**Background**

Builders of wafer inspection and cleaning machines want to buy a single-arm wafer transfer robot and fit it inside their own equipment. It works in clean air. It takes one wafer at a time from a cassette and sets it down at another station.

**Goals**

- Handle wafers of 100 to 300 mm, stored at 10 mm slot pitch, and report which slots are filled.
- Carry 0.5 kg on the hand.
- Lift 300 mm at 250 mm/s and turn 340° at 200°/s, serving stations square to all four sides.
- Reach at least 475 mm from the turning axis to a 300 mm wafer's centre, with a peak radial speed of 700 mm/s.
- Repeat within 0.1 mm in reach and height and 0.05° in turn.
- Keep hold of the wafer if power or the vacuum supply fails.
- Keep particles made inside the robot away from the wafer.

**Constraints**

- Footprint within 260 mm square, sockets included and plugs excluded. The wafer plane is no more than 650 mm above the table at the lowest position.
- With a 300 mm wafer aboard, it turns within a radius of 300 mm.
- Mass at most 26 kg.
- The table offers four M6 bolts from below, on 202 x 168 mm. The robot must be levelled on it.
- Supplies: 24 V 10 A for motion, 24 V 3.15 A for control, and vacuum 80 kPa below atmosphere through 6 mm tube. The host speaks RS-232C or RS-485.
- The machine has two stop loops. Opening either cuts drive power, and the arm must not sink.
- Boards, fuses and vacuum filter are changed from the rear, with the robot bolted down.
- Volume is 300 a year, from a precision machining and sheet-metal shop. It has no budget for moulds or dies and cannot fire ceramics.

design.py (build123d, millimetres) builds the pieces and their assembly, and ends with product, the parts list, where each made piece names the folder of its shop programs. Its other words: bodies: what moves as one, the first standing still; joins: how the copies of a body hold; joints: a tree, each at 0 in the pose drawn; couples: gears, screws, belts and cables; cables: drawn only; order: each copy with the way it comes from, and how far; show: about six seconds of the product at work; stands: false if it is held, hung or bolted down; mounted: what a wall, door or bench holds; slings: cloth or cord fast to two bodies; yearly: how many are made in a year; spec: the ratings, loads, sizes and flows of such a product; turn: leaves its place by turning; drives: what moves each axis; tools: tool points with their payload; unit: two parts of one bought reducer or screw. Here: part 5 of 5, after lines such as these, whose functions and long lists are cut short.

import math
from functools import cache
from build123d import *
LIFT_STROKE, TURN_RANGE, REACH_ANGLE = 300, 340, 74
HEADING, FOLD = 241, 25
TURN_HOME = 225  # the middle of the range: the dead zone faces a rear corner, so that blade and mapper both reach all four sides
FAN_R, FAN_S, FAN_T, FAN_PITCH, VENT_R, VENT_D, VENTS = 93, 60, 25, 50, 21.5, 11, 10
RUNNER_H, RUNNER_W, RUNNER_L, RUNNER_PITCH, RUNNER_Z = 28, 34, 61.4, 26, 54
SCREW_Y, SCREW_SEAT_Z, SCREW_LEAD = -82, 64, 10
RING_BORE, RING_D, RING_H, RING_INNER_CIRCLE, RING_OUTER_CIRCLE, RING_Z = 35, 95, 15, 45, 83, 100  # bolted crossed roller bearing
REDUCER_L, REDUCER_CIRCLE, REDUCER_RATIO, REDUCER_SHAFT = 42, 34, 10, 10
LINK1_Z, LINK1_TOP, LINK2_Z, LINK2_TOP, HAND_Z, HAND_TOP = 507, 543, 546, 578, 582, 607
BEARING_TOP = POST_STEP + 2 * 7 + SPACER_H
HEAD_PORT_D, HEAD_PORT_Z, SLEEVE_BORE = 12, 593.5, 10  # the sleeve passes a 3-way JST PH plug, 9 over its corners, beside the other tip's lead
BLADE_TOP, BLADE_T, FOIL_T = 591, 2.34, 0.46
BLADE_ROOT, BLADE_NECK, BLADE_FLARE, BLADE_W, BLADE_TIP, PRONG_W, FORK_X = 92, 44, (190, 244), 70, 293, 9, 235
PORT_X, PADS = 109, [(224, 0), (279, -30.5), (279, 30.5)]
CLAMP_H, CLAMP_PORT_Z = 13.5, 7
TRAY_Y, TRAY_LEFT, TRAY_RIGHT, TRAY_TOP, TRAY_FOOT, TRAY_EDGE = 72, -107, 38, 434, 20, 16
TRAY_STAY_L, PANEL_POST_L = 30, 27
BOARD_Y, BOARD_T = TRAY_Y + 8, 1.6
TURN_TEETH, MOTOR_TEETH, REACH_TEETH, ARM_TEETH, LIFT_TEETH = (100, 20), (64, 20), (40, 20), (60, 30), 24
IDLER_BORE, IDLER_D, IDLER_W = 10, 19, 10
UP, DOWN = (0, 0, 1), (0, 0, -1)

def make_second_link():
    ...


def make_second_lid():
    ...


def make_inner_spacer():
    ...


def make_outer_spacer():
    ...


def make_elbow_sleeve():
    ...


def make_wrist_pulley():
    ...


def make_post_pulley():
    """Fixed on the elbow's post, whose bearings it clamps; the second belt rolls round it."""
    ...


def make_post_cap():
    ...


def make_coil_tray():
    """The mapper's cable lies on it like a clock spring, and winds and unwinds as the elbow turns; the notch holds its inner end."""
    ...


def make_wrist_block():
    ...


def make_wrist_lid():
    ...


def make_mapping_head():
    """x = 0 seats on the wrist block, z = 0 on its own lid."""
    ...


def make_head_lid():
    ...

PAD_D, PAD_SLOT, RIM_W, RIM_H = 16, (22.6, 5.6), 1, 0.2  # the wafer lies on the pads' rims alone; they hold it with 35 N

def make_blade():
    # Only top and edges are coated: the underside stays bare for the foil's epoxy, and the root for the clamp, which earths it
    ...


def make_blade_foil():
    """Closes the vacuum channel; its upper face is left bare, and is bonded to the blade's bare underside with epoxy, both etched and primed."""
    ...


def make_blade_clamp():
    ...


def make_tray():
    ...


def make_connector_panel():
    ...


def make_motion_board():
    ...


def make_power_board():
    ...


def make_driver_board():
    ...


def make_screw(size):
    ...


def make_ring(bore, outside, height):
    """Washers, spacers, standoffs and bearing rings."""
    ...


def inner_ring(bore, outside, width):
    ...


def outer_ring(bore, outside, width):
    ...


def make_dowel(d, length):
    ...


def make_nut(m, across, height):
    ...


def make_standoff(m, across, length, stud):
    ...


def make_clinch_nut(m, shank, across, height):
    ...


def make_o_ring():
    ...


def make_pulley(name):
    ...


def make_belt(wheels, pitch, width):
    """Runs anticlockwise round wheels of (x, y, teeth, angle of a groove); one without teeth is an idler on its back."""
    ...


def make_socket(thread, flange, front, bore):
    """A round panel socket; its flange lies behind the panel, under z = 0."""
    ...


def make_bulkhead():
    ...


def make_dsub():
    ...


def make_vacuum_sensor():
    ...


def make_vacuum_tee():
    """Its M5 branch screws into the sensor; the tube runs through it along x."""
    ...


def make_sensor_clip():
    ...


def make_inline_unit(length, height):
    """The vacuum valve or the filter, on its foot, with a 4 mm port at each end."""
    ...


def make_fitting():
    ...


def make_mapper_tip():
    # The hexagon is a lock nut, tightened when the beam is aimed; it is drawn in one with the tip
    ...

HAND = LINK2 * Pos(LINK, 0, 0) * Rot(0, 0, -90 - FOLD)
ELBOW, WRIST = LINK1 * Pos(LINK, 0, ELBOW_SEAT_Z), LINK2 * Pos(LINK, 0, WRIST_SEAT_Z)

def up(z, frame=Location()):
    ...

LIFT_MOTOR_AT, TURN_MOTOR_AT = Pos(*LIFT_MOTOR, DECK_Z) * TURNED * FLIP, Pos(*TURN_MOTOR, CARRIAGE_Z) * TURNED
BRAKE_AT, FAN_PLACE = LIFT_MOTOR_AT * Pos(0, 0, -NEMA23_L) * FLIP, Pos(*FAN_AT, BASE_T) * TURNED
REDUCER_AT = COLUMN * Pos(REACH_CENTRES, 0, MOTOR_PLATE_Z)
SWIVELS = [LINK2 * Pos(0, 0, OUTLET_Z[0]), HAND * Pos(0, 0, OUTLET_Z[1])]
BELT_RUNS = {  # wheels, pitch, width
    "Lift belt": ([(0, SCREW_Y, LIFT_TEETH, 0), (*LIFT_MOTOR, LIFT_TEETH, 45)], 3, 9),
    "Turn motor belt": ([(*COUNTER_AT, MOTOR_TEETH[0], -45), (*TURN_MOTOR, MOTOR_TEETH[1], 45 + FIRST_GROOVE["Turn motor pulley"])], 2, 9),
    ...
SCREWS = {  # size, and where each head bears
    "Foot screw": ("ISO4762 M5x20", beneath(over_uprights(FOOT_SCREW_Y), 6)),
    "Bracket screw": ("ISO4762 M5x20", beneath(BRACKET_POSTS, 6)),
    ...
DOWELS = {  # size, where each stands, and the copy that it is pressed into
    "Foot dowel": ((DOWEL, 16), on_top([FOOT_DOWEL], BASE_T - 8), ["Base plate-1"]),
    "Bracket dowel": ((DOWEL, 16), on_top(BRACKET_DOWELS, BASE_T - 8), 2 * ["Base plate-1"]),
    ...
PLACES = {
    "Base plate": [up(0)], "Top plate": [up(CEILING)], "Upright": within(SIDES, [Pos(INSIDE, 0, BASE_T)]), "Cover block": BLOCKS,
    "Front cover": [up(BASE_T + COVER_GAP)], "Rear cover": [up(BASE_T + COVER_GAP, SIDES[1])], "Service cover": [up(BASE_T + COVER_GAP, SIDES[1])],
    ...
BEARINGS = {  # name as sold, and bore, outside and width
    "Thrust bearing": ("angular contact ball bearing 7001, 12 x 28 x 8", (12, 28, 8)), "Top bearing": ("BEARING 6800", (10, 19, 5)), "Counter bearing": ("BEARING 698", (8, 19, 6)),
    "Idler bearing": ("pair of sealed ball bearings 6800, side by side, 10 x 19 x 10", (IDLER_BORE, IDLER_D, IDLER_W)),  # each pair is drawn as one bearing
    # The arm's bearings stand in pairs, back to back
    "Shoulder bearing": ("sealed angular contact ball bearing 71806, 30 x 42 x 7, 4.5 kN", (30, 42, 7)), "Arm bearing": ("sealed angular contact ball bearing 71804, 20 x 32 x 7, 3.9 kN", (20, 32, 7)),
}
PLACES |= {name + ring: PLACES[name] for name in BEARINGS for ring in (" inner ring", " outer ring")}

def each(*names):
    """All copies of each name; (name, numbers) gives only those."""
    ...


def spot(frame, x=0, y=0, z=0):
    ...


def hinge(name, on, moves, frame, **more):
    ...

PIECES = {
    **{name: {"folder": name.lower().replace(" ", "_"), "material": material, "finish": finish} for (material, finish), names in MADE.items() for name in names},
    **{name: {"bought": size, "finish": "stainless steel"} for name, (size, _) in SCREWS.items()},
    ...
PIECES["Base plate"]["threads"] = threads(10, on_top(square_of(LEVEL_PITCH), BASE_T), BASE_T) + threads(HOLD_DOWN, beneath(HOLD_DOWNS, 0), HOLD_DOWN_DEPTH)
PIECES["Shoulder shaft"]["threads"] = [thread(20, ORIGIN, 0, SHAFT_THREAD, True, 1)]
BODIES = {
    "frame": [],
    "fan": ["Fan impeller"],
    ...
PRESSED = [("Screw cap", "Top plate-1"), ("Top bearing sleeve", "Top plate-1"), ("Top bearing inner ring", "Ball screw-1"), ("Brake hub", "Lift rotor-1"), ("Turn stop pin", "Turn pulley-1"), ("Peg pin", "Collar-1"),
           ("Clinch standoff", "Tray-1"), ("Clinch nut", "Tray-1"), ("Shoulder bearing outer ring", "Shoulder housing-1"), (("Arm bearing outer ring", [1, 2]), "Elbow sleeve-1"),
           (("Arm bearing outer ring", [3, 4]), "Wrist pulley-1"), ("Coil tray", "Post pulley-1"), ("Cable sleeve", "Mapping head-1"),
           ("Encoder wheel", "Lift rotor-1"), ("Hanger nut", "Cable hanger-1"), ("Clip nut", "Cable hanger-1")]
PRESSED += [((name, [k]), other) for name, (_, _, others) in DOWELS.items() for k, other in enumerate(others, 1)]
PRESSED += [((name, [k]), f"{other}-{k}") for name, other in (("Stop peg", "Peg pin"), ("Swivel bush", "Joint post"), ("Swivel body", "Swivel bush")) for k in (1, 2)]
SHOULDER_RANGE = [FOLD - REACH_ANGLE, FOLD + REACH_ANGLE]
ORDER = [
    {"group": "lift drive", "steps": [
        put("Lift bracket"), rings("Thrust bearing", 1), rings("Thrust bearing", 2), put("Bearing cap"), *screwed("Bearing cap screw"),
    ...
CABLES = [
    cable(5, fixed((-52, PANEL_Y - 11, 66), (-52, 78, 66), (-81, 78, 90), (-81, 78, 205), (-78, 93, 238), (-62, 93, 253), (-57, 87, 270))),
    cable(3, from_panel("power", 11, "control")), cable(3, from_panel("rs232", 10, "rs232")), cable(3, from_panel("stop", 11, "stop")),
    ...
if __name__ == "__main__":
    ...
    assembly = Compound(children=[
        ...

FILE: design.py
        *[at * make_inner_spacer() for at in PLACES["Inner spacer"]],  # Inner spacer
        *[at * make_outer_spacer() for at in PLACES["Outer spacer"]],  # Outer spacer
        *[at * make_elbow_sleeve() for at in PLACES["Elbow sleeve"]],  # Elbow sleeve
        *[at * make_post_pulley() for at in PLACES["Post pulley"]],  # Post pulley
        *[at * make_coil_tray() for at in PLACES["Coil tray"]],  # Coil tray
        *[at * make_second_link() for at in PLACES["Second link"]],  # Second link
        *[at * make_second_lid() for at in PLACES["Second lid"]],  # Second lid
        *[at * make_belt(*BELT_RUNS["Wrist belt"]) for at in PLACES["Wrist belt"]],  # Wrist belt
        *[at * make_wrist_pulley() for at in PLACES["Wrist pulley"]],  # Wrist pulley
        *[at * make_post_cap() for at in PLACES["Post cap"]],  # Post cap
        *[at * make_wrist_block() for at in PLACES["Wrist block"]],  # Wrist block
        *[at * make_wrist_lid() for at in PLACES["Wrist lid"]],  # Wrist lid
        *[at * make_mapping_head() for at in PLACES["Mapping head"]],  # Mapping head
        *[at * make_head_lid() for at in PLACES["Head lid"]],  # Head lid
        *[at * make_ring(SLEEVE_BORE, HEAD_PORT_D + 0.1, 18) for at in PLACES["Cable sleeve"]],  # Cable sleeve
        *[at * make_mapper_tip() for at in PLACES["Mapping emitter"]],  # Mapping emitter
        *[at * make_mapper_tip() for at in PLACES["Mapping receiver"]],  # Mapping receiver
        *[at * make_blade_foil() for at in PLACES["Blade foil"]],  # Blade foil
        *[at * make_blade() for at in PLACES["Blade"]],  # Blade
        *[at * make_blade_clamp() for at in PLACES["Blade clamp"]],  # Blade clamp
        *[at * make_o_ring() for at in PLACES["O-ring"]],  # O-ring
        *[at * make_fitting() for at in PLACES["Vacuum fitting"]],  # Vacuum fitting
        *[at * make_tray() for at in PLACES["Tray"]],  # Tray
        *[at * make_standoff(4, 7, TRAY_STAY_L, 8) for at in PLACES["Tray stay"]],  # Tray stay
        *[at * make_ring(3, 4.2, BOARD_Y - TRAY_Y) for at in PLACES["Clinch standoff"]],  # Clinch standoff
        *[at * make_standoff(3, 5.5, PANEL_POST_L, 6) for at in PLACES["Panel post"]],  # Panel post
        *[at * make_vacuum_tee() for at in PLACES["Vacuum tee"]],  # Vacuum tee
        *[at * make_clinch_nut(3, 4.2, 6.3, 1.5) for at in PLACES["Clinch nut"]],  # Clinch nut
        *[at * make_motion_board() for at in PLACES["Motion board"]],  # Motion board
        *[at * make_power_board() for at in PLACES["Power board"]],  # Power board
        *[at * make_driver_board() for at in PLACES["Driver board"]],  # Driver board
        *[at * make_inline_unit(44, 22) for at in PLACES["Vacuum valve"]],  # Vacuum valve
        *[at * make_inline_unit(40, 17) for at in PLACES["Vacuum filter"]],  # Vacuum filter
        *[at * make_connector_panel() for at in PLACES["Connector panel"]],  # Connector panel
        *[at * make_socket(20, 24, 13, 17) for at in PLACES["Power socket"]],  # Power socket
        *[at * make_nut(20, 23, 2) for at in PLACES["Power socket nut"]],  # Power socket nut
        *[at * make_socket(16, 20, 10, 12) for at in PLACES["Stop socket"]],  # Stop socket
        *[at * make_nut(16, 19, 2.5) for at in PLACES["Stop socket nut"]],  # Stop socket nut
        *[at * make_bulkhead() for at in PLACES["Vacuum inlet"]],  # Vacuum inlet
        *[at * make_nut(14, 17, 3) for at in PLACES["Vacuum inlet nut"]],  # Vacuum inlet nut
        *[at * make_vacuum_sensor() for at in PLACES["Vacuum sensor"]],  # Vacuum sensor
        *[at * make_sensor_clip() for at in PLACES["Vacuum sensor clip"]],  # Vacuum sensor clip
        *[at * make_dsub() for at in PLACES["Serial socket"]],  # Serial socket
        *[at * make_standoff(3, 4.8, 5, 5.5) for at in PLACES["Jack screw"]],  # Jack screw
        *[at * make_pulley("Lift motor pulley") for at in PLACES["Lift motor pulley"]],  # Lift motor pulley
        *[at * make_pulley("Lift screw pulley") for at in PLACES["Lift screw pulley"]],  # Lift screw pulley
        *[at * make_pulley("Turn motor pulley") for at in PLACES["Turn motor pulley"]],  # Turn motor pulley
        *[at * make_pulley("Counter pulley") for at in PLACES["Counter pulley"]],  # Counter pulley
        *[at * make_pulley("Turn pinion") for at in PLACES["Turn pinion"]],  # Turn pinion
        *[at * make_pulley("Reach pinion") for at in PLACES["Reach pinion"]],  # Reach pinion
        *[at * make_dowel(*DOWELS["Foot dowel"][0]) for at in PLACES["Foot dowel"]],  # Foot dowel
        *[at * make_dowel(*DOWELS["Bracket dowel"][0]) for at in PLACES["Bracket dowel"]],  # Bracket dowel
        *[at * make_dowel(*DOWELS["Top dowel"][0]) for at in PLACES["Top dowel"]],  # Top dowel
        *[at * make_dowel(*DOWELS["Cheek dowel"][0]) for at in PLACES["Cheek dowel"]],  # Cheek dowel
        *[at * make_dowel(*DOWELS["Housing dowel"][0]) for at in PLACES["Housing dowel"]],  # Housing dowel
        *[at * make_dowel(*DOWELS["Flag dowel"][0]) for at in PLACES["Flag dowel"]],  # Flag dowel
        *[at * make_dowel(*DOWELS["Shaft dowel"][0]) for at in PLACES["Shaft dowel"]],  # Shaft dowel
        *[at * make_dowel(*DOWELS["Hub dowel"][0]) for at in PLACES["Hub dowel"]],  # Hub dowel
        *[at * make_dowel(*DOWELS["Post dowel"][0]) for at in PLACES["Post dowel"]],  # Post dowel
        *[at * make_dowel(*DOWELS["Pulley dowel"][0]) for at in PLACES["Pulley dowel"]],  # Pulley dowel
        *[at * make_dowel(*DOWELS["Neck dowel"][0]) for at in PLACES["Neck dowel"]],  # Neck dowel
        *[at * make_dowel(*DOWELS["Head dowel"][0]) for at in PLACES["Head dowel"]],  # Head dowel
        *[at * make_dowel(*DOWELS["Blade dowel"][0]) for at in PLACES["Blade dowel"]],  # Blade dowel
        *[at * make_screw(SCREWS["Foot screw"][0]) for at in PLACES["Foot screw"]],  # Foot screw
        *[at * make_screw(SCREWS["Bracket screw"][0]) for at in PLACES["Bracket screw"]],  # Bracket screw
        *[at * make_screw(SCREWS["Top screw"][0]) for at in PLACES["Top screw"]],  # Top screw
        *[at * make_screw(SCREWS["Handle screw"][0]) for at in PLACES["Handle screw"]],  # Handle screw
        *[at * make_screw(SCREWS["Block screw"][0]) for at in PLACES["Block screw"]],  # Block screw
        *[at * make_screw(SCREWS["Cover screw"][0]) for at in PLACES["Cover screw"]],  # Cover screw
        *[at * make_screw(SCREWS["Service cover screw"][0]) for at in PLACES["Service cover screw"]],  # Service cover screw
        *[at * make_screw(SCREWS["Earth screw"][0]) for at in PLACES["Earth screw"]],  # Earth screw
        *[at * make_screw(SCREWS["Lug screw"][0]) for at in PLACES["Lug screw"]],  # Lug screw
        *[at * make_screw(SCREWS["Rail screw"][0]) for at in PLACES["Rail screw"]],  # Rail screw
        *[at * make_screw(SCREWS["Rail block screw"][0]) for at in PLACES["Rail block screw"]],  # Rail block screw
        *[at * make_screw(SCREWS["Switch screw"][0]) for at in PLACES["Switch screw"]],  # Switch screw
        *[at * make_screw(SCREWS["Fan screw"][0]) for at in PLACES["Fan screw"]],  # Fan screw
        *[at * make_screw(SCREWS["Lift motor screw"][0]) for at in PLACES["Lift motor screw"]],  # Lift motor screw
        *[at * make_screw(SCREWS["Brake screw"][0]) for at in PLACES["Brake screw"]],  # Brake screw
        *[at * make_screw(SCREWS["Encoder screw"][0]) for at in PLACES["Encoder screw"]],  # Encoder screw
        *[at * make_screw(SCREWS["Bearing cap screw"][0]) for at in PLACES["Bearing cap screw"]],  # Bearing cap screw
        *[at * make_screw(SCREWS["Ball nut screw"][0]) for at in PLACES["Ball nut screw"]],  # Ball nut screw
        *[at * make_screw(SCREWS["Cheek screw"][0]) for at in PLACES["Cheek screw"]],  # Cheek screw
        *[at * make_screw(SCREWS["Tie bar screw"][0]) for at in PLACES["Tie bar screw"]],  # Tie bar screw
        *[at * make_screw(SCREWS["Carriage clamp screw"][0]) for at in PLACES["Carriage clamp screw"]],  # Carriage clamp screw
        *[at * make_screw(SCREWS["Tray clamp screw"][0]) for at in PLACES["Tray clamp screw"]],  # Tray clamp screw
        *[at * make_screw(SCREWS["Hanger clamp screw"][0]) for at in PLACES["Hanger clamp screw"]],  # Hanger clamp screw
        *[at * make_screw(SCREWS["Hanger screw"][0]) for at in PLACES["Hanger screw"]],  # Hanger screw
        *[at * make_screw(SCREWS["Lift flag screw"][0]) for at in PLACES["Lift flag screw"]],  # Lift flag screw
        *[at * make_screw(SCREWS["Turn flag screw"][0]) for at in PLACES["Turn flag screw"]],  # Turn flag screw
        *[at * make_screw(SCREWS["Keeper screw"][0]) for at in PLACES["Keeper screw"]],  # Keeper screw
        *[at * make_screw(SCREWS["Turn motor screw"][0]) for at in PLACES["Turn motor screw"]],  # Turn motor screw
        *[at * make_screw(SCREWS["Turn bearing screw"][0]) for at in PLACES["Turn bearing screw"]],  # Turn bearing screw
        *[at * make_screw(SCREWS["Turning plate screw"][0]) for at in PLACES["Turning plate screw"]],  # Turning plate screw
        *[at * make_screw(SCREWS["Turn pulley screw"][0]) for at in PLACES["Turn pulley screw"]],  # Turn pulley screw
        *[at * make_screw(SCREWS["Turn idler screw, thread lock"][0]) for at in PLACES["Turn idler screw, thread lock"]],  # Turn idler screw, thread lock
        *[at * make_screw(SCREWS["Arm idler screw, thread lock"][0]) for at in PLACES["Arm idler screw, thread lock"]],  # Arm idler screw, thread lock
        *[at * make_screw(SCREWS["Clip screw"][0]) for at in PLACES["Clip screw"]],  # Clip screw
        *[at * make_screw(SCREWS["Lower tube screw, thread lock"][0]) for at in PLACES["Lower tube screw, thread lock"]],  # Lower tube screw, thread lock
        *[at * make_screw(SCREWS["Upper tube screw, thread lock"][0]) for at in PLACES["Upper tube screw, thread lock"]],  # Upper tube screw, thread lock
        *[at * make_screw(SCREWS["Housing screw"][0]) for at in PLACES["Housing screw"]],  # Housing screw
        *[at * make_screw(SCREWS["Shoulder cap screw"][0]) for at in PLACES["Shoulder cap screw"]],  # Shoulder cap screw
        *[at * make_screw(SCREWS["Motor plate screw"][0]) for at in PLACES["Motor plate screw"]],  # Motor plate screw
        *[at * make_screw(SCREWS["Reducer screw"][0]) for at in PLACES["Reducer screw"]],  # Reducer screw
        *[at * make_screw(SCREWS["Sensor board screw"][0]) for at in PLACES["Sensor board screw"]],  # Sensor board screw
        *[at * make_screw(SCREWS["Shaft screw"][0]) for at in PLACES["Shaft screw"]],  # Shaft screw
        *[at * make_screw(SCREWS["Hub screw"][0]) for at in PLACES["Hub screw"]],  # Hub screw
        *[at * make_screw(SCREWS["Post screw"][0]) for at in PLACES["Post screw"]],  # Post screw
        *[at * make_screw(SCREWS["Post pulley screw"][0]) for at in PLACES["Post pulley screw"]],  # Post pulley screw
        *[at * make_screw(SCREWS["Post cap screw"][0]) for at in PLACES["Post cap screw"]],  # Post cap screw
        *[at * make_screw(SCREWS["Elbow screw"][0]) for at in PLACES["Elbow screw"]],  # Elbow screw
        *[at * make_screw(SCREWS["Wrist screw"][0]) for at in PLACES["Wrist screw"]],  # Wrist screw
        *[at * make_screw(SCREWS["First lid screw"][0]) for at in PLACES["First lid screw"]],  # First lid screw
        *[at * make_screw(SCREWS["Second lid screw"][0]) for at in PLACES["Second lid screw"]],  # Second lid screw
        *[at * make_screw(SCREWS["Wrist lid screw"][0]) for at in PLACES["Wrist lid screw"]],  # Wrist lid screw
        *[at * make_screw(SCREWS["Head lid screw"][0]) for at in PLACES["Head lid screw"]],  # Head lid screw
        *[at * make_screw(SCREWS["Head screw"][0]) for at in PLACES["Head screw"]],  # Head screw
        *[at * make_screw(SCREWS["Blade screw"][0]) for at in PLACES["Blade screw"]],  # Blade screw
        *[at * make_screw(SCREWS["Tray foot screw"][0]) for at in PLACES["Tray foot screw"]],  # Tray foot screw
        *[at * make_screw(SCREWS["Tray stay screw"][0]) for at in PLACES["Tray stay screw"]],  # Tray stay screw
        *[at * make_screw(SCREWS["Board screw"][0]) for at in PLACES["Board screw"]],  # Board screw
        *[at * make_screw(SCREWS["Panel screw"][0]) for at in PLACES["Panel screw"]],  # Panel screw
        *[at * make_screw(SCREWS["Valve screw"][0]) for at in PLACES["Valve screw"]],  # Valve screw
        *[at * make_screw(SCREWS["Lift motor pulley set screw, thread lock"][0]) for at in PLACES["Lift motor pulley set screw, thread lock"]],  # Lift motor pulley set screw, thread lock
        *[at * make_screw(SCREWS["Lift screw pulley set screw, thread lock"][0]) for at in PLACES["Lift screw pulley set screw, thread lock"]],  # Lift screw pulley set screw, thread lock
        *[at * make_screw(SCREWS["Turn motor pulley set screw, thread lock"][0]) for at in PLACES["Turn motor pulley set screw, thread lock"]],  # Turn motor pulley set screw, thread lock
        *[at * make_screw(SCREWS["Counter pulley set screw, thread lock"][0]) for at in PLACES["Counter pulley set screw, thread lock"]],  # Counter pulley set screw, thread lock
        *[at * make_screw(SCREWS["Turn pinion set screw, thread lock"][0]) for at in PLACES["Turn pinion set screw, thread lock"]],  # Turn pinion set screw, thread lock

        *[at * make_screw(SCREWS["Reach pinion set screw, thread lock"][0]) for at in PLACES["Reach pinion set screw, thread lock"]],  # Reach pinion set screw, thread lock
        *[at * inner_ring(*BEARINGS["Thrust bearing"][1]) for at in PLACES["Thrust bearing inner ring"]],  # Thrust bearing inner ring
        *[at * outer_ring(*BEARINGS["Thrust bearing"][1]) for at in PLACES["Thrust bearing outer ring"]],  # Thrust bearing outer ring
        *[at * inner_ring(*BEARINGS["Top bearing"][1]) for at in PLACES["Top bearing inner ring"]],  # Top bearing inner ring
        *[at * outer_ring(*BEARINGS["Top bearing"][1]) for at in PLACES["Top bearing outer ring"]],  # Top bearing outer ring
        *[at * inner_ring(*BEARINGS["Counter bearing"][1]) for at in PLACES["Counter bearing inner ring"]],  # Counter bearing inner ring
        *[at * outer_ring(*BEARINGS["Counter bearing"][1]) for at in PLACES["Counter bearing outer ring"]],  # Counter bearing outer ring
        *[at * inner_ring(*BEARINGS["Idler bearing"][1]) for at in PLACES["Idler bearing inner ring"]],  # Idler bearing inner ring
        *[at * outer_ring(*BEARINGS["Idler bearing"][1]) for at in PLACES["Idler bearing outer ring"]],  # Idler bearing outer ring
        *[at * inner_ring(*BEARINGS["Shoulder bearing"][1]) for at in PLACES["Shoulder bearing inner ring"]],  # Shoulder bearing inner ring
        *[at * outer_ring(*BEARINGS["Shoulder bearing"][1]) for at in PLACES["Shoulder bearing outer ring"]],  # Shoulder bearing outer ring
        *[at * inner_ring(*BEARINGS["Arm bearing"][1]) for at in PLACES["Arm bearing inner ring"]],  # Arm bearing inner ring
        *[at * outer_ring(*BEARINGS["Arm bearing"][1]) for at in PLACES["Arm bearing outer ring"]],  # Arm bearing outer ring
    ])

product = {
    "name": "Wafer transfer robot, single arm",
    "yearly": 300,
    "pieces": PIECES,
    "bodies": {body: each(*names) for body, names in BODIES.items()},
    "joins": [["Vacuum sensor clip-1", "Vacuum sensor-1", "clamp"], ["Cable clip-4", "Vacuum union-1", "clamp"]] + [[copy, other, "press"] for name, other in PRESSED for copy in each(name)] + [["Blade foil-1", "Blade-1", "glue"]],
    "joints": [  # the ranges are the controller's: bumpers and pegs stand beyond them
        {"name": "lift", "type": "slide", "on": "frame", "moves": "carriage", "at": [0, 0, RUNNER_Z], "axis": list(UP), "range": [0, LIFT_STROKE]},
        hinge("turn", "carriage", "column", up(RING_Z + RING_H / 2), range=[TURN_HOME - HEADING - TURN_RANGE / 2, TURN_HOME - HEADING + TURN_RANGE / 2]),
        hinge("shoulder", "column", "first link", up(LINK1_Z), range=SHOULDER_RANGE),
        hinge("elbow", "first link", "second link", up(BEARING_TOP - 12, ELBOW), range=[-2 * angle for angle in SHOULDER_RANGE[::-1]]),
        hinge("wrist", "second link", "hand", up(BEARING_TOP - 12, WRIST), range=SHOULDER_RANGE),
        hinge("ball screw", "frame", "ball screw", PLACES["Ball screw"][0]),
        hinge("lift rotor", "frame", "lift rotor", LIFT_MOTOR_AT),
        hinge("countershaft", "carriage", "countershaft", PLACES["Counter bearing"][1]),
        hinge("turn rotor", "carriage", "turn rotor", TURN_MOTOR_AT),
        hinge("reach pinion", "column", "reach pinion", REDUCER_AT),
        hinge("reach rotor", "column", "reach rotor", PLACES["Reach rotor"][0]),
        *[hinge(f"swivel {k}", on, f"swivel {k}", up(-8, at)) for k, (on, at) in enumerate(zip(("first link", "second link"), SWIVELS), 1)],
        hinge("fan", "frame", "fan", up(FAN_T / 2, FAN_PLACE)),
        *[hinge(f"idler {k}", on, f"idler {k}", up(IDLER_W / 2, at)) for k, (on, at) in enumerate(zip(["carriage"] + 2 * ["first link"] + 2 * ["second link"], PLACES["Idler bearing"]), 1)],
    ],
    "couples": [
        {"follows": "ball screw", "drive": "lift", "ratio": -360 / SCREW_LEAD, "between": ["Ball screw-1", "Ball nut-1"], "unit": True},
        {"follows": "lift rotor", "drive": "ball screw", "ratio": 1, "between": ["Lift motor pulley-1", "Lift screw pulley-1"], "belt": "Lift belt-1"},
        {"follows": "countershaft", "drive": "turn", "ratio": TURN_TEETH[0] / TURN_TEETH[1], "between": ["Turn pinion-1", "Turn pulley-1"], "belt": "Turn belt-1"},
        {"follows": "turn rotor", "drive": "countershaft", "ratio": MOTOR_TEETH[0] / MOTOR_TEETH[1], "between": ["Turn motor pulley-1", "Counter pulley-1"], "belt": "Turn motor belt-1"},
        {"follows": "reach pinion", "drive": "shoulder", "ratio": REACH_TEETH[0] / REACH_TEETH[1], "between": ["Reach pinion-1", "Reach pulley-1"], "belt": "Reach belt-1"},
        {"follows": "reach rotor", "drive": "reach pinion", "ratio": REDUCER_RATIO, "between": ["Reach rotor-1", "Reach reducer output-1"], "unit": True},
        {"follows": "elbow", "drive": "shoulder", "ratio": -ARM_TEETH[0] / ARM_TEETH[1], "between": ["Elbow sleeve-1", "Shoulder housing-1"], "belt": "Elbow belt-1"},
        {"follows": "wrist", "drive": "elbow", "ratio": -ARM_TEETH[1] / ARM_TEETH[0], "between": ["Wrist pulley-1", "Post pulley-1"], "belt": "Wrist belt-1"},
    ],
    "drives": [
        {"joint": "lift", "by": ["Lift motor-1", "Lift rotor-1"], "rated": 170, "peak": 450, "speed": 250, "brake": True},
        {"joint": "turn", "by": ["Turn motor-1", "Turn rotor-1"], "rated": 3, "peak": 5.5, "speed": 200},
        {"joint": "shoulder", "by": ["Reach motor-1", "Reach rotor-1"], "rated": 2.8, "peak": 5, "speed": 180},
    ],
    # A 300 mm wafer's centre lies 46 mm further out, over the fork's gap; at 0.125 kg it asks less than this load does
    "tools": [{"on": "Blade-1", "at": spot(HAND, PADS[0][0] + (PAD_D + RIM_W) / 2, 0, BLADE_TOP + RIM_H), "payload_kg": 0.5}],
    "cables": CABLES,
    "slings": [["Loop guide-1", "frame", "carriage"]],
    "order": ORDER,
    "show": [
        {"move": {"lift": 40, "turn": 29, "shoulder": 0}, "seconds": 0.6}, {"move": {"shoulder": 92}, "seconds": 0.9}, {"move": {"lift": 52}, "seconds": 0.3}, {"move": {"shoulder": -10}, "seconds": 0.9},
        {"move": {"lift": 270, "turn": 119}, "seconds": 1.4}, {"move": {"shoulder": 92}, "seconds": 0.9}, {"move": {"lift": 258}, "seconds": 0.3}, {"move": {"shoulder": 0}, "seconds": 0.8},
        {"move": {"lift": 0, "turn": 0}, "seconds": 1.6},
    ],
    "stands": False,
    "mounted": ["Base plate-1"],
    "spec": {"grams": 23000, "volts": 24, "watts": 240,
             # The 0.8 bar is a vacuum, and this is only the way through the blade: on to the inlet it is the seven tubes among the cables
             "flows": [{"of": "air", "bar": 0.8, "in": spot(HAND, *PADS[1], BLADE_TOP - 0.6), "out": spot(HAND, BLADE_ROOT - 14, 0, BLADE_TOP + CLAMP_PORT_Z), "bore": 0.9}]},
}
